Hello,

We build attachments for mini excavators and sell them from our catalogue to paving contractors and plant hire shops. They keep asking for a hydraulic grab that lifts one layer of concrete pavers off the pack and lays it on the bedding. We expect to sell 150 a year.

It has to lift 270 kg, with jaws 1,200 mm wide and a gap from 320 to 1,270 mm. The range may be reset by hand between jobs. Stones are 80 to 120 mm thick. The grip must be twice what a full layer needs at the widest gap, and a burst hose must not drop the layer. Part layers need a gentler grip.

The carriers start at 2 t, so the grab may weigh 220 kg at most. From the stones' underside to the hanging pin we can spare 1,000 mm. The carrier's link is 25 mm thick and bored for a 20 mm pin. There are two double-acting circuits, 180 bar and 25 l/min at most, with ISO 8434-1 10L hose ends, and no electricity.

The driver must be able to turn the layer without limit and open or close the jaws in 4 s. One gripped edge should touch down first. He can't stop to the millimetre, so allow 50 mm of overtravel. Stones must not ride up with the jaw when it lets go. A second worker steers from either end, pushing with up to 300 N. Our add-ons, up to 10 kg, sit on 30 mm square tube; give them a place at each end, set without tools.

It lives outdoors in rain, wet sand and cement dust, and wearing parts must be changed in a site workshop.

We cut, form, machine, weld and paint steel ourselves. Outside firms supply castings, forgings, mouldings, springs, plating, heat treatment and hydraulics.

Regards,
Product manager, attachments

---

**What holds a layer of loose stones**

1. The layer hangs between the jaws as a flat arch. With 80 mm stones and finger tips 16 mm above their underside, I count on a rise of 60 mm. At the widest gap the thrust is 270 × 9.81 × 1,270 / (8 × 60) = 7.0 kN. Twice that, 14.0 kN, is the target at the fingers.

2. Both jaws slide straight in and out under one beam.
   - Tongs pivoted at the beam, 314 mm above the tips, would swing 30° each way for 315 mm of travel. Their tips would rise 42 mm, half a stone.
   - With one fixed jaw, the layer's centre would move 315 mm between gaps of 640 and 1,270 mm, and the grab would need rebalancing each time.

3. Each slide travels 315 mm, which covers 640 to 1,270 mm. Three pin holes 160 mm apart let each jaw move one hole inward, for 320 to 950 mm.

**Pulling high, gripping low**

4. Two 50/25 cylinders lie along the beam's underside and reach into the slides. They sit back to back on one pin and pull the jaws shut. The rod side has 1,473 mm², so 150 bar gives 22.1 kN. A 40/25 cylinder would give 11.5 kN, already too little.

5. The rods pull 290 mm above the tips, and at the widest gap only 255 mm of slide is left in the beam. With friction of 0.2 the fingers get 22.1 / (1 + 2 × 0.2 × 290 / 255) = 15.2 kN.

6. Each slide is a 140 × 70 × 4 tube in S355, with a top flange and side plates. The moment is 22.1 × 0.29 = 6.4 kN m. The tube alone, less a bush hole in each wall, has about 48,000 mm³, so it sees about 135 MPa.

7. The flange runs on polyamide rails under a polyamide pad, since sand would get into rollers. A shim above the pad sets 1 to 2 mm of upright play. Each rail is screwed at its middle only. Its ends can grow into the end plates' openings, and a worn rail is drawn out through them.

8. Two 16 mm pins carry each jaw, 251 mm above the tips. The moment puts 22.1 × 251 / 160 = 35 kN on each, and with half the pull 36 kN. In double shear that is 90 MPa. Bending is worse: half the load over 14 mm, from the middle of the slide's bush to the middle of the jaw's cheek, gives about 630 MPa. Hardened and tempered C45 yields at only about 490 MPa, so these pins must change to 42CrMo4 with at least 750 MPa, and their fatigue life has to be worked out.

**Pressing every row**

9. Stones vary, so each jaw has ten separate fingers of 3.4 mm spring steel at 120 mm pitch, leaning in by 22°. A stiff edge would press only the proudest rows. At 1.5 kN a finger, free for about 76 mm, bends some 2.5 mm. Two stops of 8 mm plate, welded under the jaw 3 mm behind each finger, catch it at 2.4 kN and about 750 MPa. Without them, two fingers gripping a part layer at full pressure would take up to 22.1 / 2 = 11 kN each and could snap. The fingers are ordered hardened and tempered, to yield at 1,100 MPa or more. With 11 kN on a finger, its stops' seams of 4 mm throat see about 220 MPa.

10. The fingers' pull also twists the jaw. Rail, web and sloping back therefore form a closed box, notched for a socket spanner on the finger nuts.

11. Two feet on the far jaw rest on the stones and set the gripping depth. Self-locking M12 spindles move them 16 mm up and 24 mm down. Two similar legs on the laying jaw stop the push-off bar.

**Letting go cleanly**

12. A sprung bar lies on the first row. When the jaws open it follows the stones down by up to 50 mm, until its collars meet their sleeves. Two springs of about 1.5 N/mm, stretched 91 mm, press with about 280 N on 80 mm stones. The bar's two skis end 56 mm up, so at this setting they lead it back onto the stones even from its lowest place.

13. The laying jaw also carries two swivelling guide rollers, set in height with washers.

**Hanging low, landing softly**

14. Four chains hang the frame from a balance bar. A rigid hanger would press the excavator's overtravel into the bedding. Chains meeting at one point, at 60° to the level, would rise 412 mm and put the hanging pin near 1,050 mm. The bar needs only 202 mm.

15. Each pair of chains crosses, so a sideways swing tightens one of them. If two chains carry everything at 43° from upright, each sees 466 × 9.81 / 2 / cos 43° = 3.1 kN, against a working load of 5.5 kN.

16. The far chains are bolted one link shorter. This tilts the frame by 3.2°, and the laying jaw lands first. The rotator's mount moves along 29 mm hole steps to trim the balance. For transport the bar drops between four lugs and is pinned.

17. A bought one-tonne vane rotator turns without limit. Layer and grab have about 69 + 54 = 123 kg m². Reaching 90°/s in one second takes 193 N m, and it is rated at 280 N m.

18. Each handle bolts into one of four holes, 20° apart. A 300 N push at 490 mm puts 300 × 490 / 61 = 2.4 kN on the M8 index bolt. Sockets with 32 mm bores and wing screws take the add-ons.

**Oil that can't let the stones fall**

19. A pilot-operated check valve sits on each barrel, with only steel between it and the rod side. A burst hose can't release the grip.

20. One block in the beam holds a flow divider, which keeps the jaws in step, and relief valves for 150 and 50 bar. A lever selects the lower stage for part layers. The valves come out through holes in the beam's walls.

21. One circuit turns the rotator. The other passes through its shaft into two DN8 hoses, clipped to the beam, and from the block through four DN5 lines to the cylinders.

**Making 150 a year**

- Frame, jaws, slides and bar: laser-cut and folded plate and sawn tube, welded and powder-coated. Castings would need patterns for many large shapes. Holes near bends are drilled after folding.
- Pins and spindles: turned C45, zinc-plated; the jaw pins must be hardened 42CrMo4.
- Feet: spun, which needs only a former.
- Guide rails and buffers: sawn plastic. Pads and rollers: machined polyamide, which must change to PET like the rails.
- Valve block: milled free-cutting steel with standard SAE 08 cavities.
- Bought: rotator, cylinders, cartridges, hoses, chains, grips and fasteners.

**Assembly and service**

1. Weld and coat the frame, slides, jaws and balance bar.
2. Fit rails, buffers, pads and shims.
3. Join block, cylinders and hoses on the bench and lift them into the frame as one. Screw in the valves and pin the cylinders.
4. Push in the slides from the ends and pin the rods.
5. Complete the jaws and hang each on two pins; bolt on the handles.
6. Pin the rotator into its mount and the mount into the bar, then bolt on the chains.
7. Connect, bleed, set both pressures and proof-load.

Fingers, rails, valves and jaws can each be changed without cutting a weld.

**Check against the brief**

The changes called for in this text are still missing from the model that follows, and the grab can't be released until all are in.

- Payload 270 kg: to be tested by proof load.
- Jaws 1,200 mm, gap 320 to 1,270 mm: met on stones, in two pin positions. Closed empty, the lowered skis can touch the feet about 3 mm before the smallest gap; the steeper noses called for below would clear them.
- Stones 80 to 120 mm: met. The thickest are gripped 40 mm above their underside.
- Twice the grip: missed at the outermost fingers, with 2/3 × 15.2 / 7.0 = 1.45 times the need. For the whole jaw not shown: 15.2 kN against 14.0 kN by calculation, to be tested. If the guide forces act less than about 200 mm apart, or friction passes 0.25, the margin is gone. The front valve must then be set higher, and pins, slides and stops worked out again.
- Burst hose: met by the valves on the barrels.
- Gentler grip: met for small part layers, at a third of the pressure. Its 5.1 kN is twice the need of only 5.1 / 14.0 = 36% of a full layer at the widest gap; for heavier ones the rear valve needs a higher setting, still to be worked out.
- Mass: 196 kg estimated, against 220 kg; to be weighed.
- Height to the pin: met, 845 mm with 80 mm stones and 869 mm with 120 mm, of 1,000 mm.
- Link, circuits and hose ends: met, with a 26 mm fork, a 20 mm pin, four 10L ports and cylinders for 250 bar.
- Endless turning: met.
- Opening in 4 s: 3.0 s from 25 l/min and 3,927 mm², closing 2.2 s; to be tested with line losses.
- One edge first: met once the balance is trimmed.
- Overtravel: met, about 60 mm against 50 mm.
- Clean release: to be tested on site.
- Steering push: met. The handle's tube sees about 50 MPa, or 65 MPa when pushed sideways, of its 355 MPa; the two quadrants, tied by the bolts, then see about 145 of 235 MPa.
- Add-ons: met, one socket at each end, with a 32 mm bore for the 30 mm tube and a wing screw. Even 1 m out, 10 kg puts less than 20 MPa on it.
- Weather and sand: coated or plated steel, blackened fingers and plastic guides; rust on the fingers and wear to be tested. Soaked polyamide swells by 2 to 3%, up to 1.7 mm on 56 mm of rail and pad, which can use up the slides' play. The guide rollers, 86 mm wide with 1 mm of play in their forks, would swell by at least 1.7 mm and jam. Rails, pads and rollers must all change to PET.

Trade-offs I accept, except where I name a change or an open question:
- The grab clamps in one direction only.
- With the legs set more than 6 mm higher for thick stones, the skis lead the bar back only if the laying jaw opens less than about 200 mm from the layer. Their noses must rise at about 53° instead of 38°, to end 68 mm up where 50 + 16 = 66 mm is needed; whether the bar still climbs then has to be worked out.
- The outermost fingers get about two thirds of the mean force, an estimate. Packing behind these and their neighbours must bring every finger to at least 14.0 / 10 = 1.4 kN, since what one gains the others lose; its thickness has to be found by measuring all ten at full grip and the widest gap. Packing also widens the gap to the stops: 1 mm lets a finger reach about 1,000 MPa before it is caught, so anything beyond that must be built up on its stops as well.
- The driver must select the low stage for small part layers. If he forgets, the stops save the fingers, but two rows alone still take up to 11 kN each when the guides rub little, and their stones may crack. The stops are to be tested with two fingers at full grip. Whether a hand-set lever is enough is a question to the buyer, not yet answered.
- If one slide gets home first while opening, the other's rod side reaches 180 × 1,963 / 1,473 = 240 bar, close to the cylinders' 250. The relief valve called for next must bring this down to about 147 bar.
- Opening against an obstacle can push with 35 kN, more than the rod pins and jaw pins are sized for. The jaws must not be used to force stones apart. A relief valve from the opening side into the return must hold the push below the closing pull of 22.1 kN; it may slow the opening, which has to be timed with it. As 22,100 / 1,963 = 11.3 N/mm², it must open at about 110 bar. The valve block is full and the closed slides come within 5 mm of its ends, so the valve's place has to be worked out too.

design.py (build123d, millimetres) builds the pieces and their assembly, and ends with product, the parts list, where each made piece names the folder of its shop programs. Its other words: bodies: what moves as one, the first standing still; joins: how the copies of a body hold; joints: a tree, each at 0 in the pose drawn; stops: copies that meet at the end of a range; couples: gears, screws, belts and cables; springs: their two ends; cables: drawn only; order: each copy with the way it comes from, and how far; show: about six seconds of the product at work; stands: false if it is held, hung or bolted down; mounted: what a wall, door or bench holds; slings: cloth or cord fast to two bodies; part_of: the larger machine; carries: the load of its use; yearly: how many are made in a year; spec: the ratings, loads, sizes and flows of such a product; drives: what moves each axis; tools: tool points with their payload. Part 1 of 3:

FILE: design.py
"""Hydraulic paver laying grab: 270 kg, jaws 1,200 wide, gap 320 to 1,270."""
import math
from collections import namedtuple
from functools import cache

from build123d import *


T2, T3, T4, T5, T6, T8, T10, T13 = 1.9, 3.04, 3.42, 4.76, 6.35, 7.94, 9.53, 12.7  # stock plate
R2, R3, R5, R6 = 2, 3.5, 5, 8  # inside bend radii for T2, for T3 and T4, for T5 and for T6
M6_FREE, M8_FREE, M10_FREE = 6.6, 9, 11
X, Y, Z = Vector(1, 0, 0), Vector(0, 1, 0), Vector(0, 0, 1)
ON_Z = (Align.CENTER, Align.CENTER, Align.MIN)
UNDER_Z = (Align.CENTER, Align.CENTER, Align.MAX)

# ---- The layer, and how the grab holds it
STONE_L, STONE_W, STONE_H, STONE_WAIST, STONE_END, STONE_JOINT = 198, 165, 80, 123, 35, 2
COLUMNS, ROWS, COLUMN_PITCH, LAYER_FRONT = 6, 5, 145, -595
GAP = (COLUMNS - 1) * COLUMN_PITCH + STONE_W
GAP_MIN, GAP_MAX = 640, 1270  # jaws in the outer holes; the inner holes give 320 to 950
CLOSE, OPEN = (GAP - GAP_MIN) / 2, (GAP_MAX - GAP) / 2
TIP_Z, BEAM_Z = 16, 330  # finger tips and beam's underside, above the stones' underside

# ---- Frame: origin in the middle of the beam's underside
BEAM_L, BEAM_W, BEAM_H, BEAM_SLOT = 1280, 120, 85, 74
BEAM_IN, ROOF = BEAM_W / 2 - T5, BEAM_H - T5
SADDLE_L, SADDLE_W, SADDLE_H, SADDLE_HOLE, SADDLE_PITCH = 436, 72, 47, 32, 53
SKIRT_LIP, SKIRT_Y, SKIRT_FOOT_Y, SKIRT_STEP, SKIRT_DROP, SKIRT_H = 47, 68, 84, 62, 10, 108
SKIRT_TOP_X, SKIRT_STEP_X, SKIRT_FOOT_X, SKIRT_SLOT = 398, 367, 350, 31
BUFFER_L, BUFFER_T, BUFFER_H, BUFFER_Z, BUFFER_PITCH = 724, 20, 36, -95, 168
RIB_X, RIB_Y = 252, 93
CHAIN_X, CHAIN_LOW_Y, CHAIN_LOW_Z = 238, 74, 58
EAR_X = 224  # its face toward the chain
EAR_TOP = 108
REST_X, REST_Z, REST_R = 176, 155, 28
END_R, END_Z, END_TOP, END_SPRING, END_ARCH = 78, 52, 122, 72, 92
VALVE_COLLAR, VALVE_COLLAR_WALL, VALVE_COLLAR_L = 33.7, 2.6, 10
SOCKET, SOCKET_L, SOCKET_Z, WING_Y = 40, 140, 129, -38
SOCKET_X = RIB_X + T8 + SOCKET / 2
LIP_BAR_W, LIP_BAR_H = 12, 8  # flat bars that stiffen the beam's lips
RAIL_W, RAIL_H, RAIL_Z, RAIL_SCREW_Z = 19, 32, T5 + LIP_BAR_H, 22  # polyamide guide rails on those bars, 2.5 wider apart than the slide
PAD_FROM, PAD_W, PAD_H = 280, 100, 24  # polyamide pad under the roof
PAD_SHIM = T2  # picked from 1.21 to 3.04 at assembly, for 1 to 2 of upright play in the slide
CLIP_X, CLIP_D, CLIP_W, CLIP_T, CLIP_LINER, CLIP_REACH = 312, 20, 20, 1, 1.8, 24  # hose clip on the beam
PAD_BOLTS = ((485, 0), (CLIP_X, -CLIP_REACH))
HOSE_Z = BEAM_H + CLIP_T + CLIP_LINER + CLIP_D / 2

# ---- Handles: origin on the pivot
PIVOT_X, PIVOT_Z, HANDLE_LEAN, HANDLE_L, HANDLE_TAIL, HANDLE = 569, 106, 40, 490, 12, 30
QUADRANT_R, QUADRANT_Y, INDEX_R, INDEX_ANGLES, FLARE_X, FLARE = 71, HANDLE / 2 + 0.5, 61, (0, 20, 40, 60), -19, 25
HANDLE_FOLDS = (-99, -95)  # with the index bolt out, each folds in until it lies on the balance bar
TBAR_D, TBAR_L, COPE = 26.9, 268, 6
GRIP_D, GRIP_L, GRIP_BORE = 31, 100, 26.4  # stretched over the bar

# ---- Slides: origin at the outer end, level with the beam's underside
SLIDE_L, SLIDE_W, SLIDE_H, SLIDE_WALL, FLANGE_W = 530, 70, 140, 4, 106
FLANGE_Z = RAIL_Z + RAIL_H + 0.05
SLIDE_OVER = 280  # from the finger tips out to the slide's end
SIDE_TOP, SIDE_BOTTOM, POCKET_TOP, RELIEF_TOP, RELIEF_W = -6, -92, -20, (-49, -29), 50
JAW_PIN, JAW_PIN_X, JAW_PIN_Z, JAW_PIN_PITCH = 16, -53, -63, 160
PIN_PLAY = 1  # in holes that are cut, welded and coated
JAW_PIN_XS = [JAW_PIN_X - k * JAW_PIN_PITCH for k in range(3)]
PIN_BUSH, PIN_BUSH_L = 24, 12  # welded into the tube's walls for the jaw pins, and ground flush
ROD_PIN, ROD_PIN_X, CYLINDER_Z, PIN_WASHER = 20, -127, -23.5, (21, 30, 4)
ANCHOR_IN = SLIDE_W / 2 + T10 - T8  # the anchor lugs take the slides' pin, and the valve block passes between them

# ---- Cylinders, back to back on one pin, each with its load-holding valve in a housing on the barrel
BORE, ROD, BARREL, EYE, NECK, BASE, PISTON = 50, 25, 58, 40, 24, 18, 32
STROKE = OPEN + CLOSE
CLOSED = GAP / 2 + SLIDE_OVER + ROD_PIN_X - CLOSE
HOUSING_FROM, HOUSING_TO, HOUSING_W, HOUSING_TOP, PORT_Z, PORT_Y = 330, 402, 50, 58, 46, 15
BASE_LINE, BASE_LINE_LEAN = 8, 38
PART_BAR, CLAMP_BAR, SUPPLY_BAR, RATED_BAR, PILOT_RATIO = 50, 150, 180, 250, 4
# Opening raises the rod sides to 225 bar until their valves lift, and to 240 bar at most when one slide is home before the other.
ANNULUS = math.pi / 4 * (BORE**2 - ROD**2)
PULL = round(ANNULUS * CLAMP_BAR / 10, -2)

# ---- Holding: the widest layer hangs as a flat arch, from the finger tips up to the stones' top edge
PAYLOAD, HOLDING_FACTOR, ARCH_RISE, GUIDE_FRICTION = 270, 2, STONE_H - TIP_Z - 4, 0.2
THRUST = round(HOLDING_FACTOR * PAYLOAD * 9.81 * GAP_MAX / 8 / ARCH_RISE, -2)  # 14.0 kN needed
ENGAGED = BEAM_L / 2 - (GAP_MAX / 2 + SLIDE_OVER - SLIDE_L)
GRIP_FORCE = round(PULL / (1 + 2 * GUIDE_FRICTION * (BEAM_Z + CYLINDER_Z - TIP_Z) / ENGAGED), -2)  # 15.2 kN left at the fingers

# ---- Cartridge valves and their cavities, SAE size 08, 3/4-16 UNF: depths from the seat
SAE_THREAD, SAE_PITCH, SAE_MOUTH, SAE_NECK, SAE_SCREWED, SAE_TAPPED, SAE_CORE = 19.05, 1.5875, 20.637, 2.5, 11, 13.4, 19
SAE_PORTS = (16.2, 29, 43.2)
SAE_LANDS = {2: ((12.7, 36, 24.5),), 3: ((15.875, 33.3, 22.5), (14.287, 47.5, 37.6))}  # by the number of ports: bore, its depth, its O-ring
SAE_LANDS[4] = (*SAE_LANDS[3], (12.7, 56.1, 51.8))
LEAD_IN, LEAD_ANGLE = 0.55, 30  # at the mouth of each bore that an O-ring enters

# ---- Valve block under the beam's roof: origin in the middle of its underside
BLOCK_L, BLOCK_W, BLOCK_H, UPPER, FEED, LOWER = 130, 68, 70, 51, 46, 16
BLOCK_Z = ROOF - BLOCK_H
INLET_X, BLOCK_SCREW_X = 51, 10  # under the saddle's holes, which let socket and key in
VALVE_PITCH, CROSSING_X, SPOT_D, SPOT_DEEP, LEVER_SWING = 33, 46, 27, 3, 30
VALVE_HOLE, DIVIDER_HOLE = 28, 32  # in the beam's walls: 3 of room all round a cartridge, and room for a socket on the divider
STUD_DEEP, LINE_STUD_L, LINE_END_L = 11, 8, 40
BANJO_D, BANJO_H, BANJO_L, BANJO_BOLT_L, SEALING_RING = 24, 14, 58, 30, (14.7, 22, 1.5)

# ---- Jaws: origin on the line of the finger tips, +x outward
JAW_W, FINGERS, FINGER_H, FINGER_LEAN, FINGER_BOLT_Z, FINGER_BOLT_PITCH = 1200, 10, 110, 22, 90, 70
FINGER_PITCH, FINGER_T = JAW_W / FINGERS, T4
CATCH_PITCH, CATCH_GAP, CATCH_Z, CATCH_FLAT, CATCH_FOOT = 50, 3, 12, 8, 12  # two stops behind each finger
RAIL_IN, RAIL_OUT, RAIL_TOP, RAIL_LIP, WEB_Z, WEB_OUT = 15, 85, 110, 24, 53, 68
BACK_LEAN, NOTCH, NOTCH_AT = 35, 26, 20  # the rail's sloping back, and its notches for the socket spanner
CHEEK_Y, EAR_W, EAR_LEAN, EAR_UP, CHEEK_TOP, CHEEK_HEEL = 36.5, 50, 18, 35, 218, 128
CHEEK_PINS = [(SLIDE_OVER + x, BEAM_Z + JAW_PIN_Z - TIP_Z) for x in JAW_PIN_XS[:2]]
WINDOW, WINDOW_R = ((131, 168), (91, 168), (112, 143)), 19
ARM, ARM_WALL, ARM_Y, STUB, STUB_X, BRACE_X = 35, 4, 360, 30, 42, 169
POST_X, POST_L, POST_DOWN = -12, 164, 5
SLEEVE_X, SLEEVE_D, SLEEVE_BORE, SLEEVE_DOWN, SLEEVE_UP, SLEEVE_LEAN, NIPPLE_Z = 203, 32, 21, 24, 40, 15, 20
GUARD_W, GUARD_Z, GUARD_FLAT, GUARD_LEG, GUARD_ANGLE = 45, -14, 34, 66, 64

# ---- Depth spindles: origin on top of the post's cap
LEG, LEG_TOP, DEPTH_UP, DEPTH_DOWN = 30, -46, 16, 24  # the nut in the leg
SPINDLE, SPINDLE_PITCH, SPINDLE_PLAIN, SPINDLE_HEAD, CRANK_Z = 12, 1.75, 28, 22, 13
SPINDLE_L, STOP_WASHER = T13 + DEPTH_DOWN - LEG_TOP, (6.4, 18, 1.6)  # the washer on its end is the leg's lower stop
COLLAR_D, COLLAR_TOP, COLLAR_PIN_Z = 22, -T5 - 0.3, -21
COLLAR_L = COLLAR_TOP - LEG_TOP - DEPTH_UP  # the collar is the leg's upper stop
CRANK_L, CRANK_LIP, CRANK_EAR = 112, 10, 11
DISH_FLAT, DISH_R, DISH_RIM, DISH_OFF, DISH_BORE, DISH_HOLES = 114, 12, 60, 41, 18, 44

# ---- Guide rollers: origin in the sleeve, z up the stem
STEM, STEM_COLLAR, STEM_COLLAR_H, SHIMS, SHIM = 20, 30, 6, 16, (21, 34, 3)
FORK_Z, FORK_IN, FORK_WEB, FORK_LEG, FORK_HEEL, FORK_JOGGLE = -SLEEVE_DOWN - STEM_COLLAR_H - 0.1, 31.5, (-18, 24), 48, 36, 40
ROLLER_D, ROLLER_W, ROLLER_X, ROLLER_Z, BUSH_D, SWIVELS = 85, 86, -81, -73, 20, (18, -21)
FORK_OUT = ROLLER_W / 2 + 0.5

# ---- Push-off: in the laying jaw's frame
BAR_W, BAR_H, BAR_X, GUIDE_Y, GUIDE_ROD = 50, 25, -19, 180, 24
BAR_Z = STONE_H - TIP_Z
DECK_W, DECK_L, DECK_NOSE = 95, 520, 410
GUIDE_D, GUIDE_H, GUIDE_NECK_D, GUIDE_NECK = 40, 124, 34, 28
PUSH_DOWN, HORN_COLLAR, HORN_COLLAR_L = 50, 33.7, 38
HORN_Z = RAIL_TOP + GUIDE_H + PUSH_DOWN + HORN_COLLAR_L
HORN_REACH, HORN_H, SPRING_LUG, SPRING_LUG_H = 62, 78, (14, 106), 18
SHOE_Y, SHOE_W, SHOE_RISE, SHOE_KNEE, SHOE_TURN, SHOE_R, SHOE_NOSE = 366, 105, 9, 107, 29, 80, 64  # the nose ends 56 up, 6 more than the bar drops
SPRING_D, SPRING_WIRE, SPRING_COILS, SPRING_FREE = 15.4, 2.2, 66, 172

# ---- Balance bar: origin in the middle of its row of holes
BALANCE_L, BALANCE_TOP, BALANCE_BOTTOM, BALANCE_GAP, ROW_HOLES, ROW_PITCH, ROW_D = 504, 25, -68, 50, 17, 29, 17
CROSS, CROSS_L, CROSS_Z, CHAIN_TOP_Y, CHAIN_TOP_Z, CORE_H, CORE_Z = 40, 164, -50, 64, -42, 30, -52
RIB_TOP = REST_Z + CROSS_Z - CROSS / 2 - CORE_Z  # with its cross tubes on the ribs, the bar's holes meet the rest lugs'
MOUNT_L, MOUNT_BOTTOM, MOUNT_TOP, MOUNT_PIN_X, SHAFT_PIN, SHAFT_PIN_Z, SHAFT_WASHER = 156, -36, 26, 2 * ROW_PITCH, 16, -19, (16.1, 24, 3)
LINK_D, LINK_PITCH, LINK_W, LINKS = 6, 21, 21, 14  # the top link holds an M8 bolt between its two neighbours
CHAIN_RISE, CHAIN_LEAN, CHAIN_BOW, CHAIN_KNEE, CHAIN_HOLE_Y = 202, 22, 10, (71, 84), 52  # each pair crosses, and bends over the beam's corners
TILT, FLOAT = 3.2, 60  # the far chains are bolted one link shorter

# ---- Rotator: origin on its axis, level with the shaft's ports
ROTATOR_Z, ROTATOR_TURN, SHAFT, HANGER_Z, FORK_GAP, FORK_EAR = 45, -67, 39.5, 168, 26, 17
FLANGE_D, STATOR_D, TIE_CIRCLE, LEVELS = 144, 114, 128, (12, 34, 54, 85, 102, 116)
CASE_PORT_X, CASE_PORT_Y, CASE_PORT_Z, SHAFT_FLAT, STUD_L, HOSE_END_L = 15, 40, 128, 17.5, 29, 52
MOUNT_IN = (SHAFT + PIN_PLAY) / 2

# ================================================================ Holes that are drilled
Drilled = namedtuple("Drilled", "at along d depth tap pitch thread ream lead", defaults=(0, 0, 0, 0, None))
REAM_SHORT = 0.6  # a reamer stops this far before the drill's cone
DRILL_SLOPE = 1 / math.tan(math.radians(59))


def tapped(at, along, size, pitch, thread, depth):
    return Drilled(at, along, round(size - pitch, 1), depth, size, pitch, thread)


def reamed(at, along, size, depth):
    return Drilled(at, along, math.ceil(2 * size - 1) / 2 if size > 13 else round(size - 0.3, 1), depth, ream=size)


def cavity(at, along, ways):
    """SAE 08 cavity. Each lead-in starts where the drill before it left off."""
    holes = [reamed(at, along, SAE_MOUTH, SAE_NECK + REAM_SHORT)._replace(lead=-0.1), tapped(at, along, SAE_THREAD, SAE_PITCH, SAE_TAPPED, SAE_CORE)]
    for bore, depth, _ in SAE_LANDS[ways]:
        step = holes[-1].depth + ((holes[-1].d - bore) / 2 - LEAD_IN) * DRILL_SLOPE
        holes.append(reamed(at, along, bore, depth)._replace(lead=round(step - 0.1, 1)))
    return holes


VALVE_Z = BLOCK_Z + UPPER
BEAM_HOLES = [Drilled((x, s * BEAM_W / 2, z), -s * Y, d, T5 + 3) for s, x, z, d in (
    *((s, 0, z, d) for s in (-1, 1) for z, d in ((VALVE_Z, VALVE_HOLE), (RAIL_SCREW_Z, M8_FREE))),
    (1, VALVE_PITCH, VALVE_Z, VALVE_HOLE), (1, -VALVE_PITCH, VALVE_Z, DIVIDER_HOLE))]
SADDLE_HOLES = [Drilled((k * SADDLE_PITCH, 0, SADDLE_H), -Z, SADDLE_HOLE, T5 + 1) for k in (-1, 0, 1)]
SKIRT_HOLES = [Drilled((k * BUFFER_PITCH, SKIRT_FOOT_Y, BUFFER_Z), -Y, M8_FREE, T4 + 2) for k in range(-2, 3)]
BUFFER_HOLES = [tapped((k * BUFFER_PITCH, BUFFER_T / 2, 0), -Y, 8, 1.25, BUFFER_T + 3, BUFFER_T + 6) for k in (-2, -1, 1, 2)]
BUFFER_HOLES.append(Drilled((0, BUFFER_T / 2, 0), -Y, M8_FREE, BUFFER_T + 3))
RAIL_HOLES = [tapped((0, RAIL_W, RAIL_SCREW_Z - RAIL_Z), -Y, 8, 1.25, RAIL_W + 3, RAIL_W + 6)]
SOCKET_HOLES = [Drilled((SOCKET / 2, WING_Y, 0), -X, M10_FREE, 7)]
SLIDE_HOLES = [Drilled((x, SLIDE_W / 2, z), -Y, d, SLIDE_W + 3) for x, z, d in [*((x, JAW_PIN_Z, PIN_BUSH) for x in JAW_PIN_XS), (ROD_PIN_X, CYLINDER_Z, ROD_PIN + 0.5)]]
HANDLE_HOLES = [Drilled((0, HANDLE / 2, z), -Y, 8.5, HANDLE + 3) for z in (0, INDEX_R)]
POST_HOLES = [Drilled((0, ARM / 2, COLLAR_PIN_Z), -Y, 10, ARM + 3)]
SLEEVE_HOLES = [tapped((SLEEVE_D / 2, 0, NIPPLE_Z), -X, 6, 1, 9, 12)]
LEG_NUT_HOLES = [tapped((0, 0, 0), -Z, SPINDLE, SPINDLE_PITCH, T13 + 4, T13 + 8)]
SPINDLE_HOLES = [Drilled((0, SPINDLE_HEAD / 2, CRANK_Z), -Y, 6.2, SPINDLE_HEAD + 2), Drilled((0, SPINDLE / 2, COLLAR_PIN_Z), -Y, 4, SPINDLE + 2),
                 tapped((0, 0, -SPINDLE_L), Z, 6, 1, 12.5, 15.5)]
COLLAR_HOLES = [Drilled((0, COLLAR_D / 2, COLLAR_PIN_Z), -Y, 4, COLLAR_D + 2)]
DISH_DRAINS = [Drilled((DISH_HOLES * math.cos(a), DISH_HOLES * math.sin(a), T3), -Z, 10, T3 + 3) for a in (math.radians(45 + 90 * k) for k in range(4))]
DISH_DRAINS.append(Drilled((DISH_OFF, 0, T3), -Z, STOP_WASHER[1] + 2, T3 + 3))  # under the leg, for the stop washer and its screw
GUIDE_ROD_L = HORN_Z - 1 - BAR_Z - BAR_H
GUIDE_ROD_HOLES = [Drilled((GUIDE_ROD / 2, 0, GUIDE_ROD_L + 1 - HORN_COLLAR_L / 2), -X, 8.5, GUIDE_ROD + 3)]
HORN_COLLAR_HOLES = [Drilled((HORN_COLLAR / 2, 0, -HORN_COLLAR_L / 2), -X, 8.5, HORN_COLLAR + 3)]
HORN_HOLES = [tapped((T8 / 2, -HORN_REACH, HORN_H), -X, 8, 1.25, T8 + 3, T8 + 6)]
SPRING_LUG_HOLES = [tapped((T8 / 2, 0, SPRING_LUG_H), -X, 8, 1.25, T8 + 3, T8 + 6)]
CORE_HOLES = [Drilled((s * REST_X, BALANCE_GAP / 2, 0), -Y, ROW_D, BALANCE_GAP + 3) for s in (-1, 1)]
CROSS_HOLES = [hole for s in (-1, 1) for hole in (
    Drilled((0, s * CHAIN_TOP_Y, CROSS / 2), -Z, 25, 8),
    Drilled((0, s * CHAIN_HOLE_Y, -CROSS / 2), Z, 25, 8),
    Drilled((CROSS / 2, s * CHAIN_TOP_Y, CHAIN_TOP_Z - CROSS_Z), -X, 8.5, CROSS + 3))]
MOUNT_BLOCK_HOLES = [reamed((T13, 0, SHAFT_PIN_Z), -X, SHAFT_PIN, T13 + 3)]

# The close port (-x) feeds the divider, which feeds the two rod sides, and the noses of both pressure valves.
# The open port (+x) feeds both base sides. While the jaws close it is the return: the front pressure valve spills into it,
# and so does the rear one, which is set lower, if the lever has opened the stage valve behind it.
FRONT_SEAT, REAR_SEAT = ((0, SPOT_DEEP - BLOCK_W / 2, UPPER), Y), ((0, BLOCK_W / 2, UPPER), -Y)
STAGE_SEAT, DIVIDER_SEAT = ((VALVE_PITCH, BLOCK_W / 2, UPPER), -Y), ((-VALVE_PITCH, BLOCK_W / 2 - SPOT_DEEP, UPPER), -Y)
SPOT_FACES = [Drilled(Vector(at) - along * SPOT_DEEP, along, SPOT_D, SPOT_DEEP) for at, along in (FRONT_SEAT, DIVIDER_SEAT)]
FRONT_SPILL, REAR_SPILL = FRONT_SEAT[0][1] + SAE_PORTS[0], REAR_SEAT[0][1] - SAE_PORTS[0]
DIVIDER_YS = [DIVIDER_SEAT[0][1] - depth for depth in SAE_PORTS]  # far rod side, feed, laying rod side
OUTLETS = ((1, PORT_Y), (-1, -PORT_Y), (1, -PORT_Y), (-1, PORT_Y))  # end face and y: two rod sides, two base sides
INLET, BRANCH, PLUG_DEEP = 6, 5, 13
GALLERIES = [  # plugged mouth, way in, depth of the plug's drill, depth of the branch beyond it
    ((-BLOCK_L / 2, DIVIDER_YS[1], FEED), X, BLOCK_L / 2, 0),
    *(((BLOCK_L / 2, y, UPPER), -X, PLUG_DEEP, BLOCK_L / 2 - 6) for y in (FRONT_SPILL, REAR_SPILL)),
    *(((x, y, 0), Z, PLUG_DEEP, FEED) for x, y in ((VALVE_PITCH, 0), *((-VALVE_PITCH, y) for y in DIVIDER_YS[::2]))),
    *(((s * BLOCK_L / 2, 0, LOWER), -s * X, BLOCK_L / 2 + 1, 0) for s in (-1, 1)),
    *(((s * CROSSING_X, -s * BLOCK_W / 2, LOWER), s * Y, PLUG_DEEP, BLOCK_W / 2) for s in (-1, 1))]
BLOCK_HOLES = [
    *(hole for seat in (FRONT_SEAT, REAR_SEAT, STAGE_SEAT) for hole in cavity(*seat, 2)), *cavity(*DIVIDER_SEAT, 4),
    Drilled(*STAGE_SEAT, INLET, BLOCK_W / 2 - FRONT_SPILL),
    *(hole for s, level in ((-1, FEED), (1, LOWER)) for hole in (
        tapped((s * INLET_X, 0, BLOCK_H), -Z, 14, 1.5, 15.5, 18), Drilled((s * INLET_X, 0, BLOCK_H), -Z, INLET, BLOCK_H - level),
        tapped((s * BLOCK_SCREW_X, 0, BLOCK_H), -Z, 6, 1, 9, 11))),
    *(tapped((s * BLOCK_L / 2, y, LOWER), -s * X, 12, 1.5, 13.5, BLOCK_L / 2 - s * x)
      for (s, y), x in zip(OUTLETS, (-VALVE_PITCH, -VALVE_PITCH, CROSSING_X - 1, 1 - CROSSING_X))),
    *(tapped(at, along, 8, 1, 10, depth) for at, along, depth, _ in GALLERIES),
    *(Drilled(at, along, BRANCH, depth) for at, along, _, depth in GALLERIES if depth)]

# Headed pins: diameter, grip, length, head diameter, head height, cross hole, from the grip's end to the cross hole, the point's depth and length
Pin = namedtuple("Pin", "d grip length head high hole clear point", defaults=((1.5, 1.5),))
JAW_PIN_SIZES = Pin(JAW_PIN, 2 * (CHEEK_Y + T13), 110, 24, 5, 5, 4.7)
CYLINDER_PIN_SIZES = Pin(ROD_PIN, SLIDE_W + 2 * T10 + PIN_WASHER[2], 104, 25, 4, 5, 4.7)
REST_PIN_SIZES = Pin(16, SADDLE_W + 2 * T8, 102, 28, 4, 5, 4.7, (3, 6))
MOUNT_PIN_SIZES = Pin(16, BALANCE_GAP + 2 * T8, 80, 22, 8, 5, 4.7)
SHAFT_PIN_SIZES = Pin(SHAFT_PIN - 0.08, 2 * (MOUNT_IN + T13) + SHAFT_WASHER[2], 80, 22, 4, 5, 4)
STEM_SIZES = Pin(STEM, SLEEVE_DOWN + SLEEVE_UP + SHIMS * SHIM[2], 126, STEM_COLLAR, STEM_COLLAR_H, 5, 4.7)
EYE_SEAT = tapped((0, 0, MOUNT_PIN_SIZES.high), -Z, 8, 1.25, 15, 18)


def cross_hole(pin):
    return Drilled((pin.d / 2, 0, -pin.grip - pin.clear), -X, pin.hole, pin.d + 3)


# ================================================================ Features
def toward(at, along):
    """A place whose z axis points along."""
    return Plane(at, z_dir=along).location


def drill(holes):
    """Cuts drilled holes, with the drill's point, and their threads at the major diameter."""
    for h in holes:
        with Locations(toward(h.at, h.along)):
            Cylinder(h.d / 2, h.depth, align=ON_Z, mode=Mode.SUBTRACT)
            with Locations((0, 0, h.depth)):
                Cone(h.d / 2, 0, h.d / 2 * DRILL_SLOPE, align=ON_Z, mode=Mode.SUBTRACT)
            if h.tap:
                Cylinder(h.tap / 2, h.thread, align=ON_Z, mode=Mode.SUBTRACT)
            if h.ream:
                Cylinder(h.ream / 2, h.depth - REAM_SHORT, align=ON_Z, mode=Mode.SUBTRACT)
            if h.lead is not None:
                with Locations((0, 0, h.lead)):
                    Cone(h.ream / 2 + LEAD_IN, h.ream / 2 - LEAD_IN, 2 * LEAD_IN / math.tan(math.radians(LEAD_ANGLE)), align=ON_Z, mode=Mode.SUBTRACT)


def strip(plane, points, t, r):
    """Section of a folded sheet, from its middle line."""
    with BuildSketch(plane) as section:
        with BuildLine():
            FilletPolyline(*points, radius=r + t / 2)
        trace(line_width=t)
    return section.sketch


def fold(builder, at, out, up, angle, r):
    """Folds all that lies beyond a line toward up. The line passes through at, on the inside face, square to out."""
    plane, axis = Plane(at, z_dir=out), Axis(Vector(at) + up * r, out.cross(up))
    flange, rest = (split(builder.part, plane, keep, mode=Mode.PRIVATE) for keep in (Keep.TOP, Keep.BOTTOM))
    roots = [f for f in flange.faces().filter_by(plane) if abs(plane.to_local_coords(f.center()).Z) < 1e-4]
    add(rest.fuse(flange.rotate(axis, angle), *(Solid.revolve(f, angle, axis) for f in roots)), mode=Mode.REPLACE)


def box_tube(plane, w, h, wall):
    """Section of a cold-formed hollow section."""
    with BuildSketch(plane) as section:
        RectangleRounded(w, h, 2 * wall)
        RectangleRounded(w - 2 * wall, h - 2 * wall, wall, mode=Mode.SUBTRACT)
    return section.sketch


def round_tube(d, bore, z0, z1):
    with BuildPart() as tube:
        with BuildSketch(Plane.XY.offset(z0)):
            Circle(d / 2)
            Circle(bore / 2, mode=Mode.SUBTRACT)
        extrude(amount=z1 - z0)
    return tube.part


def turned(*points):
    """Half section of a turned piece, as (radius, z)."""
    with BuildSketch(Plane.XZ) as half:
        Polygon(*points, align=None)
    return half.sketch


def corners(sketch, *points):
    return [sketch.vertices().sort_by_distance((*p, 0))[0] for p in points]


def lean(angle, x, z):
    """The point (x, z) of a frame that leans toward +x."""
    a = math.radians(angle)
    return x * math.cos(a) + z * math.sin(a), z * math.cos(a) - x * math.sin(a)


def hexagon(af, z0, z1):
    """A hexagon with its corners chamfered at both ends."""
    corner, edge = af / math.sqrt(3), 0.06 * af
    with BuildPart() as body:
        with BuildSketch(Plane.XY.offset(z0)):
            RegularPolygon(af / 2, 6, major_radius=False)
        extrude(amount=z1 - z0)
        revolve(turned((0, z0), (af / 2 - 0.1, z0), (corner + 0.1, z0 + edge), (corner + 0.1, z1 - edge), (af / 2 - 0.1, z1), (0, z1)), mode=Mode.INTERSECT)
    return body.part


# ================================================================ Frame
def make_beam(holes=BEAM_HOLES):
    y, low, high = (BEAM_W - T5) / 2, T5 / 2, BEAM_H - T5 / 2
    with BuildPart() as beam:
        extrude(strip(Plane.YZ, [(-BEAM_SLOT / 2, low), (-y, low), (-y, high), (y, high), (y, low), (BEAM_SLOT / 2, low)], T5, R5), BEAM_L / 2, both=True)
        with BuildSketch(Plane.XY.offset(ROOF)):
            with Locations((-93, 0), (93, 0)):
                RectangleRounded(114, 30, 12)  # windows for the hoses' banjos
            with Locations((-BLOCK_SCREW_X, 0), (BLOCK_SCREW_X, 0)):
                Circle(M6_FREE / 2)
            with Locations(*((s * x, y) for s in (-1, 1) for x, y in PAD_BOLTS)):
                Circle(M8_FREE / 2)
        extrude(amount=T5, mode=Mode.SUBTRACT)
        drill(holes)
    return beam.part


def make_saddle():
    y, high = (SADDLE_W - T5) / 2, SADDLE_H - T5 / 2
    with BuildPart() as saddle:
        extrude(strip(Plane.YZ, [(-y, 0), (-y, high), (y, high), (y, 0)], T5, R5), SADDLE_L / 2, both=True)
        drill(SADDLE_HOLES)
    return saddle.part


def make_skirt():
    y, foot, knee = SKIRT_Y - T4 / 2, SKIRT_FOOT_Y - T4 / 2, SKIRT_STEP + SKIRT_DROP
    with BuildPart() as skirt:
        extrude(strip(Plane.YZ, [(SKIRT_LIP, -T4 / 2), (y, -T4 / 2), (y, -SKIRT_STEP), (foot, -knee), (foot, -SKIRT_H)], T4, R3), SKIRT_TOP_X, both=True)
        with BuildSketch(Plane.XZ):
            Polygon((SKIRT_TOP_X, -10), (SKIRT_STEP_X, 4 - SKIRT_STEP), (SKIRT_STEP_X, -knee - 4), (SKIRT_FOOT_X, -SKIRT_H), (SKIRT_TOP_X, -SKIRT_H), align=None)
            mirror(about=Plane.YZ)
            with Locations((0, CYLINDER_Z - 11)):  # reaches the cylinders' anchor pin
                Rectangle(SKIRT_SLOT, 24, align=(Align.CENTER, Align.MIN))
                Circle(SKIRT_SLOT / 2)
        extrude(amount=-SKIRT_FOOT_Y, mode=Mode.SUBTRACT)
        drill(SKIRT_HOLES)
    return skirt.part


def make_buffer():
    with BuildPart() as buffer:
        Box(BUFFER_L, BUFFER_T, BUFFER_H)
        drill(BUFFER_HOLES)
    return buffer.part


def make_rib():
    foot = 2 - SKIRT_STEP
    with BuildPart() as rib:
        with BuildSketch(Plane.YZ) as outline:
            half = [(SKIRT_FOOT_Y, foot), (RIB_Y, CHAIN_LOW_Z), (RIB_Y, RIB_TOP)]
            Polygon(*half, *((-y, z) for y, z in reversed(half)), align=None)
            fillet(outline.vertices().group_by(Axis.Y)[-1], 40)
            RectangleRounded(BEAM_W + 0.2, 2 * BEAM_H, R5 + T5, mode=Mode.SUBTRACT)
            Rectangle(2 * SKIRT_Y + 0.2, SKIRT_H, align=(Align.CENTER, Align.MAX), mode=Mode.SUBTRACT)
            with Locations((0, BEAM_H)):
                SlotOverall(52, 28, rotation=90, mode=Mode.SUBTRACT)  # the hose passes here
            with Locations((-CHAIN_LOW_Y, CHAIN_LOW_Z), (CHAIN_LOW_Y, CHAIN_LOW_Z)):
                Circle(M8_FREE / 2, mode=Mode.SUBTRACT)
        extrude(amount=T8 / 2, both=True)
    return rib.part


def make_chain_ear():
    points = [(42, BEAM_H - 20), (BEAM_W / 2, 38), (RIB_Y - 2, 38), (RIB_Y - 2, EAR_TOP), (42, EAR_TOP)]
    with BuildPart() as ear:
        with BuildSketch(Plane.YZ) as outline:
            Polygon(*points, align=None)
            fillet(corners(outline, points[2]), 18)
            fillet(corners(outline, points[3]), 36)
            RectangleRounded(BEAM_W + 0.2, 2 * BEAM_H, R5 + T5, mode=Mode.SUBTRACT)
            with Locations((CHAIN_LOW_Y, CHAIN_LOW_Z)):
                Circle(M8_FREE / 2, mode=Mode.SUBTRACT)
        extrude(amount=T6 / 2, both=True)
    return ear.part


def make_rest_lug():
    foot, shoulder, toe, instep = BEAM_H - REST_Z, BEAM_H + SADDLE_H - REST_Z, EAR_X - T6 - REST_X, EAR_TOP - REST_Z
    with BuildPart() as lug:
        with BuildSketch(Plane.XZ) as outline:
            with BuildLine():
                side = Polyline((-56, shoulder), (-56, foot), (toe, foot), (toe, instep), (REST_R, instep), (REST_R, 0))
                crown = CenterArc((0, 0), REST_R, 0, 140)
                Line(crown @ 1, side @ 0)
            make_face()
            fillet(corners(outline, (REST_R, instep)), 10)
            Circle(ROW_D / 2, mode=Mode.SUBTRACT)
        extrude(amount=T8 / 2, both=True)
    return lug.part


def make_end_plate():
    """Its opening leaves the rails' ends free: they grow into it, and are drawn out through it when worn."""
    half, sill = BEAM_IN + 0.5, RAIL_Z - 0.5
    with BuildPart() as plate:
        with BuildSketch(Plane.YZ) as outline:
            with Locations((0, END_Z)):
                Circle(END_R)
            Rectangle(3 * END_R, END_TOP, align=(Align.CENTER, Align.MIN), mode=Mode.INTERSECT)
            fillet(outline.vertices().group_by(Axis.Y)[-1], 20)
            Rectangle(BEAM_SLOT, BEAM_H, mode=Mode.SUBTRACT)
            with BuildLine():
                jambs = Polyline((-half, END_SPRING), (-half, sill), (half, sill), (half, END_SPRING))
                ThreePointArc(jambs @ 1, (0, END_ARCH), jambs @ 0)
            make_face(mode=Mode.SUBTRACT)
        extrude(amount=T10)
    return plate.part


def make_valve_collar():
    return round_tube(VALVE_COLLAR, VALVE_COLLAR - 2 * VALVE_COLLAR_WALL, 0, VALVE_COLLAR_L)


def make_anchor_lug():
    with BuildPart() as lug:
        with BuildSketch(Plane.XZ) as outline:
            Polygon((-50, 0), (-24, 2 * CYLINDER_Z), (24, 2 * CYLINDER_Z), (50, 0), align=None)
            fillet(outline.vertices().group_by(Axis.Y)[0], 12)
            with Locations((0, CYLINDER_Z)):
                Circle((ROD_PIN + PIN_PLAY) / 2, mode=Mode.SUBTRACT)
        extrude(amount=T8 / 2, both=True)
    return lug.part


def quadrant(side):
    """Index plate of a handle. Its inner end flares away from the handle, toward side (y)."""
    with BuildPart() as plate:
        with BuildSketch(Plane.XZ):
            Circle(QUADRANT_R)
            Rectangle(3 * QUADRANT_R, QUADRANT_R, align=(Align.CENTER, Align.MAX), mode=Mode.SUBTRACT)
            Rectangle(2 * QUADRANT_R, PIVOT_Z - BEAM_H, align=(Align.CENTER, Align.MAX))
            with Locations((0, 0), *(lean(a, 0, INDEX_R) for a in INDEX_ANGLES)):
                Circle(M8_FREE / 2, mode=Mode.SUBTRACT)
        extrude(amount=T5, dir=side * Y)
        fold(plate, (FLARE_X, side * T5, 0), -X, side * Y, FLARE, R5)
    return plate.part


def make_quadrant_right():
    return quadrant(1)


def make_quadrant_left():
    return quadrant(-1)


def make_socket():
    with BuildPart() as socket:
        extrude(box_tube(Plane.XZ, SOCKET, SOCKET, 4), SOCKET_L / 2, both=True)
        drill(SOCKET_HOLES)
    return socket.part


RAIL_L = BEAM_L - 1


def make_lip_bar():
    with BuildPart() as bar:
        Box(RAIL_L, LIP_BAR_W, LIP_BAR_H, align=(Align.CENTER, Align.MIN, Align.MIN))
    return bar.part


def make_guide_rail():
    with BuildPart() as rail:
        Box(RAIL_L, RAIL_W, RAIL_H, align=(Align.CENTER, Align.MIN, Align.MIN))
        drill(RAIL_HOLES)
    return rail.part


PAD_L, PAD_SINK, PAD_SINK_D = BEAM_L / 2 - 1 - PAD_FROM, 14, 14.5
PAD_HOLES = [Drilled((x - PAD_FROM, y, -PAD_H), Z, M8_FREE, PAD_H + 3) for x, y in (*PAD_BOLTS, (PAD_BOLTS[1][0], -PAD_BOLTS[1][1]))]


def make_roof_pad():
    with BuildPart() as pad:
        Box(PAD_L, PAD_W, PAD_H, align=(Align.MIN, Align.CENTER, Align.MAX))
        with Locations(*(toward(h.at, -Z) for h in PAD_HOLES)):  # three holes, so that one pad fits either end
            CounterBoreHole(M8_FREE / 2, PAD_SINK_D / 2, PAD_SINK)
    return pad.part


def make_pad_shim():
    with BuildPart() as shim:
        with BuildSketch():
            RectangleRounded(PAD_L, PAD_W, 3, align=(Align.MIN, Align.CENTER))
            with Locations(*(h.at[:2] for h in PAD_HOLES)):
                Circle(M8_FREE / 2, mode=Mode.SUBTRACT)
        extrude(amount=-PAD_SHIM)
    return shim.part


def make_valve_block():
    with BuildPart() as block:
        Box(BLOCK_L, BLOCK_W, BLOCK_H, align=ON_Z)
        with Locations(*(toward(h.at, h.along) for h in SPOT_FACES)):
            Cylinder(SPOT_D / 2, SPOT_DEEP, align=ON_Z, mode=Mode.SUBTRACT)
        drill(BLOCK_HOLES)
    return block.part


# ================================================================ Handles
def make_handle_stem():
    with BuildPart() as stem:
        extrude(box_tube(Plane.XY.offset(-HANDLE_TAIL), HANDLE, HANDLE, 4), HANDLE_TAIL + HANDLE_L - TBAR_D / 2 + COPE)
        with Locations((0, 0, HANDLE_L)):
            Cylinder(TBAR_D / 2 + 0.1, HANDLE, rotation=(90, 0, 0), mode=Mode.SUBTRACT)
        drill(HANDLE_HOLES)
    return stem.part


def make_handle_bar():
    return round_tube(TBAR_D, TBAR_D - 2 * 2.6, -TBAR_L / 2, TBAR_L / 2)


def make_grip():
    with BuildPart() as grip:
        with Locations((0, 0, 5)):
            Cylinder(GRIP_D / 2, GRIP_L, align=UNDER_Z)
        fillet(grip.edges().filter_by(GeomType.CIRCLE).sort_by(Axis.Z)[-1], 8)
        Cylinder(GRIP_BORE / 2, GRIP_L, align=UNDER_Z, mode=Mode.SUBTRACT)
    return grip.part


# ================================================================ Slides
def make_slide_tube():
    with BuildPart() as tube:
        extrude(box_tube(Plane.YZ.shift_origin((0, 0, FLANGE_Z - SLIDE_H / 2)), SLIDE_W, SLIDE_H, SLIDE_WALL), -SLIDE_L)
        drill(SLIDE_HOLES)
    return tube.part


def make_slide_bush():
    return round_tube(PIN_BUSH, JAW_PIN + PIN_PLAY, -PIN_BUSH_L, 0)


def make_slide_flange():
    with BuildPart() as flange:
        with BuildSketch():
            RectangleRounded(SLIDE_L, FLANGE_W, 3, align=(Align.MAX, Align.CENTER))
        extrude(amount=T8)
    return flange.part


def make_slide_plate():
    slant, half = math.tan(math.radians(EAR_LEAN)), (EAR_W / 2 + 1.2) / math.cos(math.radians(EAR_LEAN))
    pockets = [(x, POCKET_TOP) for x in JAW_PIN_XS]  # for the jaw's ears
    with BuildPart() as plate:
        with BuildSketch(Plane.XZ):
            with Locations((0, SIDE_TOP)):
                RectangleRounded(SLIDE_L, SIDE_TOP - SIDE_BOTTOM, 6, align=(Align.MAX, Align.MAX))
            for x, top in (*pockets, (JAW_PIN_X - 1.5 * JAW_PIN_PITCH, RELIEF_TOP[1])):
                Polygon(*((x + s * half + (z - JAW_PIN_Z) * slant, z) for s, z in ((-1, SIDE_BOTTOM), (1, SIDE_BOTTOM), (1, top), (-1, top))), align=None, mode=Mode.SUBTRACT)
            with Locations((ROD_PIN_X, CYLINDER_Z)):
                Circle((ROD_PIN + PIN_PLAY) / 2, mode=Mode.SUBTRACT)
            with Locations((ROD_PIN_X - 2, RELIEF_TOP[0])):
                RectangleRounded(RELIEF_W, SLIDE_H, 3, align=(Align.CENTER, Align.MAX), mode=Mode.SUBTRACT)
        extrude(amount=T10 / 2, both=True)
    return plate.part


CHECK_SEAT = ((HOUSING_TO, 0, PORT_Z), -X)
BARREL_PORTS = [tapped((HOUSING_FROM, s * PORT_Y, PORT_Z), X, 12, 1.5, 13.5, 14) for s in (1, -1)]  # rod side, base side


def make_barrel():
    """Steel alone lies between the check valve and the rod side. The base side's oil is the valve's pilot."""
    front, gland, floor = CLOSED - NECK - 12, NECK + BASE + PISTON + STROKE, NECK + BASE - 1
    line = Vector(floor + 1, 0, BARREL / 2 + BASE_LINE / 2 - 0.5).rotate(Axis.X, BASE_LINE_LEAN)
    load_x, feed_x, pilot_x = (HOUSING_TO - depth for depth in SAE_PORTS)
    with BuildPart() as barrel:
        with BuildSketch(Plane.XY):
            Polygon((NECK, 0), (NECK, BARREL / 2), (front - 2, BARREL / 2), (front, BARREL / 2 - 2), (front, 0), align=None)
        revolve(axis=Axis.X)
        with BuildSketch(Plane.XZ.offset(-0.25)):  # a half-width eye: the two cylinders lap on their pin
            Circle(EYE / 2)
        extrude(amount=1.25 - ANCHOR_IN)
        with Locations((0, 0.25, 0)):
            Box(NECK + 2, 22, 34, align=(Align.MIN, Align.MIN, Align.CENTER))
        Cylinder(ROD_PIN / 2 + 0.1, BEAM_SLOT, rotation=(90, 0, 0), mode=Mode.SUBTRACT)
        with Locations(toward(line - X * 5, X)):  # steel line to the base side
            Cylinder(BASE_LINE / 2, HOUSING_FROM - floor + 6, align=ON_Z)
        with Locations((HOUSING_FROM, 0, 0)):
            Box(HOUSING_TO - HOUSING_FROM, HOUSING_W, HOUSING_TOP, align=(Align.MIN, Align.CENTER, Align.MIN))
        with BuildSketch(Plane.XY):
            Polygon((floor, 0), (floor, BORE / 2), (gland, BORE / 2), (gland, ROD / 2 + 0.05), (front, ROD / 2 + 0.05), (front, 0), align=None)
        revolve(axis=Axis.X, mode=Mode.SUBTRACT)
        drill([*cavity(*CHECK_SEAT, 3), *BARREL_PORTS, Drilled((load_x, 0, PORT_Z), -Z, BRANCH, PORT_Z - ROD / 2 - 5)])
        for port, x in zip(BARREL_PORTS, (feed_x, pilot_x)):
            drill([Drilled(port.at, X, BRANCH, x - HOUSING_FROM + 3), Drilled((x, port.at[1], PORT_Z), Y * -port.at[1], 4, PORT_Y)])
        riser = Vector(pilot_x - 8, line.Y, line.Z)
        fall = Vector(riser.X, -PORT_Y, PORT_Z) - riser
        drill([Drilled(line - X * 2.5, X, BRANCH, riser.X - line.X + 5), Drilled(riser, fall, 4, fall.length), Drilled(line, X * line.X - line, 4, 12)])
    return barrel.part


def make_piston_rod():
    tail = NECK + BASE
    with BuildPart() as rod:
        with BuildSketch(Plane.XY):
            Polygon((tail, 0), (tail, BORE / 2 - 0.05), (tail + PISTON, BORE / 2 - 0.05), (tail + PISTON, ROD / 2), (CLOSED - 11, ROD / 2), (CLOSED - 11, 0), align=None)
        revolve(axis=Axis.X)
        with Locations(toward((CLOSED, 0, 0), Y)):
            Cylinder(EYE / 2, SLIDE_W - 2 * SLIDE_WALL - 2)
            Cylinder(ROD_PIN / 2 + 0.1, SLIDE_W, mode=Mode.SUBTRACT)
    return rod.part


# ================================================================ Jaws
BACK_TOP, TOE = (RAIL_OUT - T5, RAIL_TOP - RAIL_LIP), WEB_Z + T6 / 2
BACK_H = (BACK_TOP[1] - TOE - T6 * math.sin(math.radians(BACK_LEAN))) / math.cos(math.radians(BACK_LEAN))


def make_cheek():
    (inner_x, pin_z), outer_x = CHEEK_PINS[1], CHEEK_PINS[0][0]
    slant, half = math.tan(math.radians(EAR_LEAN)), EAR_W / 2 / math.cos(math.radians(EAR_LEAN))

    def ear(x):  # up its outer edge and down its inner one
        root = (CHEEK_TOP - pin_z) * slant
        tips = [lean(EAR_LEAN, s * EAR_W / 2, EAR_UP) for s in (1, -1)]
        return [(x + half + root, CHEEK_TOP), *((x + u, pin_z + v) for u, v in tips), (x - half + root, CHEEK_TOP)]

    back = [Vector(BACK_TOP) + lean(BACK_LEAN, T6 + 0.05, z) for z in (0, 0.04 - BACK_H)]
    with BuildPart() as cheek:
        with BuildSketch(Plane.XZ) as outline:
            Polygon((RAIL_IN - 1, RAIL_TOP), (back[0].X, RAIL_TOP), (back[0].X, back[0].Y), (back[1].X, TOE),
                    (CHEEK_HEEL, TOE), *ear(outer_x), *ear(inner_x), align=None)
            fillet(corners(outline, *ear(outer_x)[1:], *ear(inner_x)[:3]), 4)
            with Locations(*CHEEK_PINS):
                Circle((JAW_PIN + PIN_PLAY) / 2, mode=Mode.SUBTRACT)
            with BuildSketch(mode=Mode.SUBTRACT):
                Polygon(*WINDOW, align=None)
                offset(amount=WINDOW_R)
        extrude(amount=T13 / 2, both=True)
    return cheek.part


def make_jaw_rail():
    x, z = RAIL_OUT - T5 / 2, RAIL_TOP - T5 / 2
    with BuildPart() as rail:
        extrude(strip(Plane.XZ, [(RAIL_IN, z), (x, z), (x, RAIL_TOP - RAIL_LIP)], T5, R5), JAW_W / 2, both=True)
        fillet(rail.edges().filter_by(Axis.Z).group_by(Axis.X)[0], 16)
    return rail.part


FINGER_YS = [(k - (FINGERS - 1) / 2) * FINGER_PITCH for k in range(FINGERS)]
FINGER_BOLT_YS = [y + s * FINGER_BOLT_PITCH / 2 for y in FINGER_YS for s in (-1, 1)]
WEB_HOLES = [Drilled(Vector(FINGER_T, y, FINGER_BOLT_Z).rotate(Axis.Y, FINGER_LEAN), X.rotate(Axis.Y, FINGER_LEAN), M10_FREE, T6 + 0.5) for y in FINGER_BOLT_YS]


def make_jaw_web():
    a, middle = math.radians(FINGER_LEAN), FINGER_T + T6 / 2
    top = (RAIL_TOP - T5 + FINGER_T * math.sin(a)) / math.cos(a)  # its inner corner meets the rail
    knee = (WEB_Z + middle * math.sin(a)) / math.cos(a)
    with BuildPart() as web:
        extrude(strip(Plane.XZ, [lean(FINGER_LEAN, middle, top), lean(FINGER_LEAN, middle, knee), (WEB_OUT, WEB_Z)], T6, R6), JAW_W / 2, both=True)
        fillet(web.edges().filter_by(Axis.Z).group_by(Axis.X)[-1], 16)
        drill(WEB_HOLES)
    return web.part


def make_jaw_back():
    """Closes rail and web to a box, which the fingers' leverage can't twist. Origin at its upper inner edge."""
    with BuildPart() as back:
        with BuildSketch(Plane.YZ):
            Rectangle(2 * FINGER_BOLT_YS[-1], BACK_H, align=(Align.CENTER, Align.MAX))
            with Locations(*((y, -NOTCH_AT) for y in FINGER_BOLT_YS)):
                Circle(NOTCH / 2, mode=Mode.SUBTRACT)
                Rectangle(NOTCH, NOTCH, align=(Align.CENTER, Align.MAX), mode=Mode.SUBTRACT)
        extrude(amount=T6)
    return back.part


def make_finger():
    with BuildPart() as finger:
        with BuildSketch(Plane.YZ):
            RectangleRounded(FINGER_PITCH - 2, FINGER_H, 2, align=(Align.CENTER, Align.MIN))
            with Locations((0, FINGER_BOLT_Z)):
                with GridLocations(FINGER_BOLT_PITCH, 0, 2, 1):
                    Circle(M10_FREE / 2, mode=Mode.SUBTRACT)
        extrude(amount=FINGER_T)
    return finger.part


FINGER_STOP_YS = [y + s * CATCH_PITCH / 2 for y in FINGER_YS for s in (-1, 1)]


def make_finger_stop():
    """Stands under the web, in the jaw's frame. Its nose catches a finger before it yields."""
    a, front, under = math.radians(FINGER_LEAN), FINGER_T + CATCH_GAP, WEB_Z - T6 / 2
    bend_z = under + T6 + R6
    bend_x = (FINGER_T + T6 + R6 + bend_z * math.sin(a)) / math.cos(a)  # centre of the web's bend
    nose = lean(FINGER_LEAN, front, CATCH_Z)
    with BuildPart() as stop:
        with BuildSketch(Plane.XZ) as outline:
            Polygon(nose, lean(FINGER_LEAN, front + CATCH_FOOT, CATCH_Z), (WEB_OUT - 1, under - 8), (WEB_OUT - 1, under),
                    (bend_x, under), (bend_x - 9, WEB_Z + 1), lean(FINGER_LEAN, front, CATCH_Z + CATCH_FLAT), align=None)
            fillet(corners(outline, nose), 2)
            with Locations((bend_x, bend_z)):
                Circle(R6 + T6 + 0.05, mode=Mode.SUBTRACT)
        extrude(amount=T8 / 2, both=True)
    return stop.part


ARM_FROM = POST_X + ARM / 2 - SLEEVE_X  # the arm's origin is where it meets the sleeve's axis
ARM_SHORT = 9  # its slanted end stops this far before that axis


def make_arm():
    with BuildPart() as arm:
        extrude(box_tube(Plane.YZ.offset(ARM_FROM), ARM, ARM, ARM_WALL), -ARM_FROM)
        split(bisect_by=Plane((-ARM_SHORT, 0, 0), z_dir=Vector(-1, 0, -math.tan(math.radians(SLEEVE_LEAN)))))
        Cylinder(SLEEVE_D / 2 + 0.1, 2 * ARM, rotation=(0, -SLEEVE_LEAN, 0), mode=Mode.SUBTRACT)
    return arm.part


def make_sleeve():
    with BuildPart() as sleeve:
        add(round_tube(SLEEVE_D, SLEEVE_BORE, -SLEEVE_DOWN, SLEEVE_UP))
        drill(SLEEVE_HOLES)
    return sleeve.part


def make_stub():
    with BuildPart() as stub:
        extrude(box_tube(Plane.XY, 50, 30, 4), STUB)
    return stub.part


BRACE_L = ARM_Y - ARM / 2 - CHEEK_Y - T13


def make_brace():
    with BuildPart() as brace:
        extrude(box_tube(Plane.XZ, ARM, ARM, ARM_WALL), BRACE_L / 2, both=True)
    return brace.part

def make_guard():
    with BuildPart() as guard:
        with BuildSketch() as outline:
            Rectangle(GUARD_FLAT + GUARD_LEG, GUARD_W, align=(Align.MIN, Align.CENTER))
            fillet(outline.vertices().group_by(Axis.X)[-1], 16)
            Circle(SLEEVE_D / 2 / math.cos(math.radians(SLEEVE_LEAN)) + 0.1, mode=Mode.SUBTRACT)
        extrude(amount=T5)
        fold(guard, (GUARD_FLAT, 0, 0), X, -Z, GUARD_ANGLE, R5)
    return guard.part


# ================================================================ Depth spindles and feet
def make_post():
    with BuildPart() as post:
        extrude(box_tube(Plane.XY.offset(-T5), ARM, ARM, 2), -POST_L)
        drill(POST_HOLES)
    return post.part


def make_post_cap():
    with BuildPart() as cap:
        with BuildSketch():
            RectangleRounded(ARM - 1, ARM - 1, 4)
            Circle(SPINDLE / 2 + 0.2, mode=Mode.SUBTRACT)
        extrude(amount=-T5)
    return cap.part


SPINDLE_TOP = CRANK_Z + 9


def make_spindle():
    r, head = SPINDLE / 2, SPINDLE_HEAD / 2
    with BuildPart() as spindle:
        revolve(turned((0, SPINDLE_TOP), (head - 1, SPINDLE_TOP), (head, SPINDLE_TOP - 1), (head, 0), (r, 0), (r, 1.5 - SPINDLE_L), (r - 1.5, -SPINDLE_L), (0, -SPINDLE_L)))
        drill(SPINDLE_HOLES)
    return spindle.part


COLLAR_BORE = SPINDLE + 0.2


def make_thrust_collar():
    with BuildPart() as collar:
        add(round_tube(COLLAR_D, COLLAR_BORE, COLLAR_TOP - COLLAR_L, COLLAR_TOP))
        drill(COLLAR_HOLES)
    return collar.part


CRANK_IN, CRANK_BACK = SPINDLE_HEAD / 2 + 0.3, ARM / 2 + 0.1 + CRANK_LIP


def make_crank():
    """Folded down, its lips lie against the post. Origin on its pivot."""
    x, y = T2 / 2 - CRANK_BACK, CRANK_IN + T2 / 2
    with BuildPart() as crank:
        extrude(strip(Plane.XY.offset(-CRANK_L), [(CRANK_EAR, -y), (x, -y), (x, y), (CRANK_EAR, y)], T2, R2), CRANK_L + CRANK_EAR, dir=Z)
        with BuildSketch(Plane.XZ) as side:
            lip = CRANK_LIP - CRANK_BACK
            Polygon((-CRANK_BACK - 1, -CRANK_L), (lip, -CRANK_L), (lip, -CRANK_EAR), (0, -CRANK_EAR), (0, CRANK_EAR), (-CRANK_BACK - 1, CRANK_EAR), align=None)
            fillet(corners(side, (lip, -CRANK_L)), 5)
            fillet(corners(side, (lip, -CRANK_EAR)), 1.5)
            Circle(CRANK_EAR)
            Circle(6.3 / 2, mode=Mode.SUBTRACT)
        extrude(amount=2 * y, both=True, mode=Mode.INTERSECT)
    return crank.part


def make_leg_nut():
    with BuildPart() as nut:
        with BuildSketch():
            RectangleRounded(LEG - 2, LEG - 2, 3)
        extrude(amount=-T13)
        drill(LEG_NUT_HOLES)
    return nut.part


CAP_Z = RAIL_TOP - POST_DOWN + POST_L + T5  # on the laying jaw; the far jaw's stand higher by the stub
STOP_LEG_L = CAP_Z + LEG_TOP - T13 - BAR_Z - BAR_H
FOOT_LEG_L = CAP_Z + STUB + LEG_TOP - T13 - BAR_Z - T3


def leg(length):
    with BuildPart() as tube:
        extrude(box_tube(Plane.XY, LEG, LEG, 2), -length)
    return tube.part


def make_stop_leg():
    return leg(STOP_LEG_L)


def make_foot_leg():
    return leg(FOOT_LEG_L)


def dish_profile(r):
    """The rim's arc at radius r, from the floor up."""
    return [(DISH_FLAT / 2 + r * math.sin(a), T3 + DISH_R - r * math.cos(a)) for a in (math.radians(d) for d in (0, DISH_RIM / 2, DISH_RIM))]


def make_dish():
    inside, outside = dish_profile(DISH_R), dish_profile(DISH_R + T3)
    with BuildPart() as dish:
        with BuildSketch(Plane.XZ):
            with BuildLine():
                Polyline(inside[0], (DISH_BORE / 2, T3), (DISH_BORE / 2, 0), outside[0])
                ThreePointArc(*outside)
                Line(outside[2], inside[2])
                ThreePointArc(*inside)
            make_face()
        revolve()
        drill(DISH_DRAINS)
    return dish.part


# ================================================================ Guide rollers
def make_fork():
    a, bend = math.radians(FORK_JOGGLE), 2 * R3 + T4
    slope = (FORK_OUT - FORK_IN - bend * (1 - math.cos(a))) / math.sin(a)  # flat between the joggle's two bends
    axle = (ROLLER_X + bend * math.sin(a) + slope * math.cos(a) - slope, ROLLER_Z)
    (front, back), root, joggle = FORK_WEB, FORK_Z - T4 - R3, FORK_WEB[0] - 2
    with BuildPart() as fork:
        with BuildSketch(Plane.XZ.offset(-FORK_IN)):
            with BuildLine():
                nose = CenterArc(axle, 17, 125, 145)
                Polyline(nose @ 1, (joggle - slope - 4, root - FORK_LEG - 6), (back, root - FORK_HEEL), (back, root), (front, root), (front, root - 3), (joggle - slope - 4, root - 3), nose @ 0)
            make_face()
            with Locations(axle):
                Circle(13 / 2, mode=Mode.SUBTRACT)
        extrude(amount=-T4)
        fold(fork, (joggle - slope, FORK_IN, 0), -X, -Y, FORK_JOGGLE, R3)
        fold(fork, (joggle, FORK_IN + T4, 0), -X, Y, FORK_JOGGLE, R3)
        y, z = FORK_IN + T4 / 2, FORK_Z - T4 / 2
        mirror(about=Plane.XZ)
        extrude(strip(Plane.YZ.offset(front), [(-y, root - 1), (-y, z), (y, z), (y, root - 1)], T4, R3), back - front, dir=X)
    return fork.part


def make_fork_plate():  # under the fork's web, it takes the stem's moment to the legs
    with BuildPart() as plate:
        with BuildSketch():
            RectangleRounded(FORK_WEB[1] - FORK_WEB[0] - 4, 2 * (FORK_IN - R3), 2)
        extrude(amount=-T8)
    return plate.part


def headed_pin(pin):
    """The head stands on z = 0 and the shank points to -z; the shank's clearance is in its holes."""
    r, head, (taper, point) = pin.d / 2, pin.head / 2, pin.point
    with BuildPart() as body:
        revolve(turned((0, pin.high), (head - 0.8, pin.high), (head, pin.high - 0.8), (head, 0), (r, 0), (r, point - pin.length), (r - taper, -pin.length), (0, -pin.length)))
        drill([cross_hole(pin)])
    return body.part


def make_roller_stem():
    return headed_pin(STEM_SIZES)


ROLLER_BORE, ROLLER_EDGE = BUSH_D + 0.5, 6


def make_roller():
    with BuildPart() as roller:
        Cylinder(ROLLER_D / 2, ROLLER_W)
        fillet(roller.edges().filter_by(GeomType.CIRCLE), ROLLER_EDGE)
        Hole(ROLLER_BORE / 2)
    return roller.part


def make_roller_bush():
    return round_tube(BUSH_D, 13, -FORK_OUT, FORK_OUT)
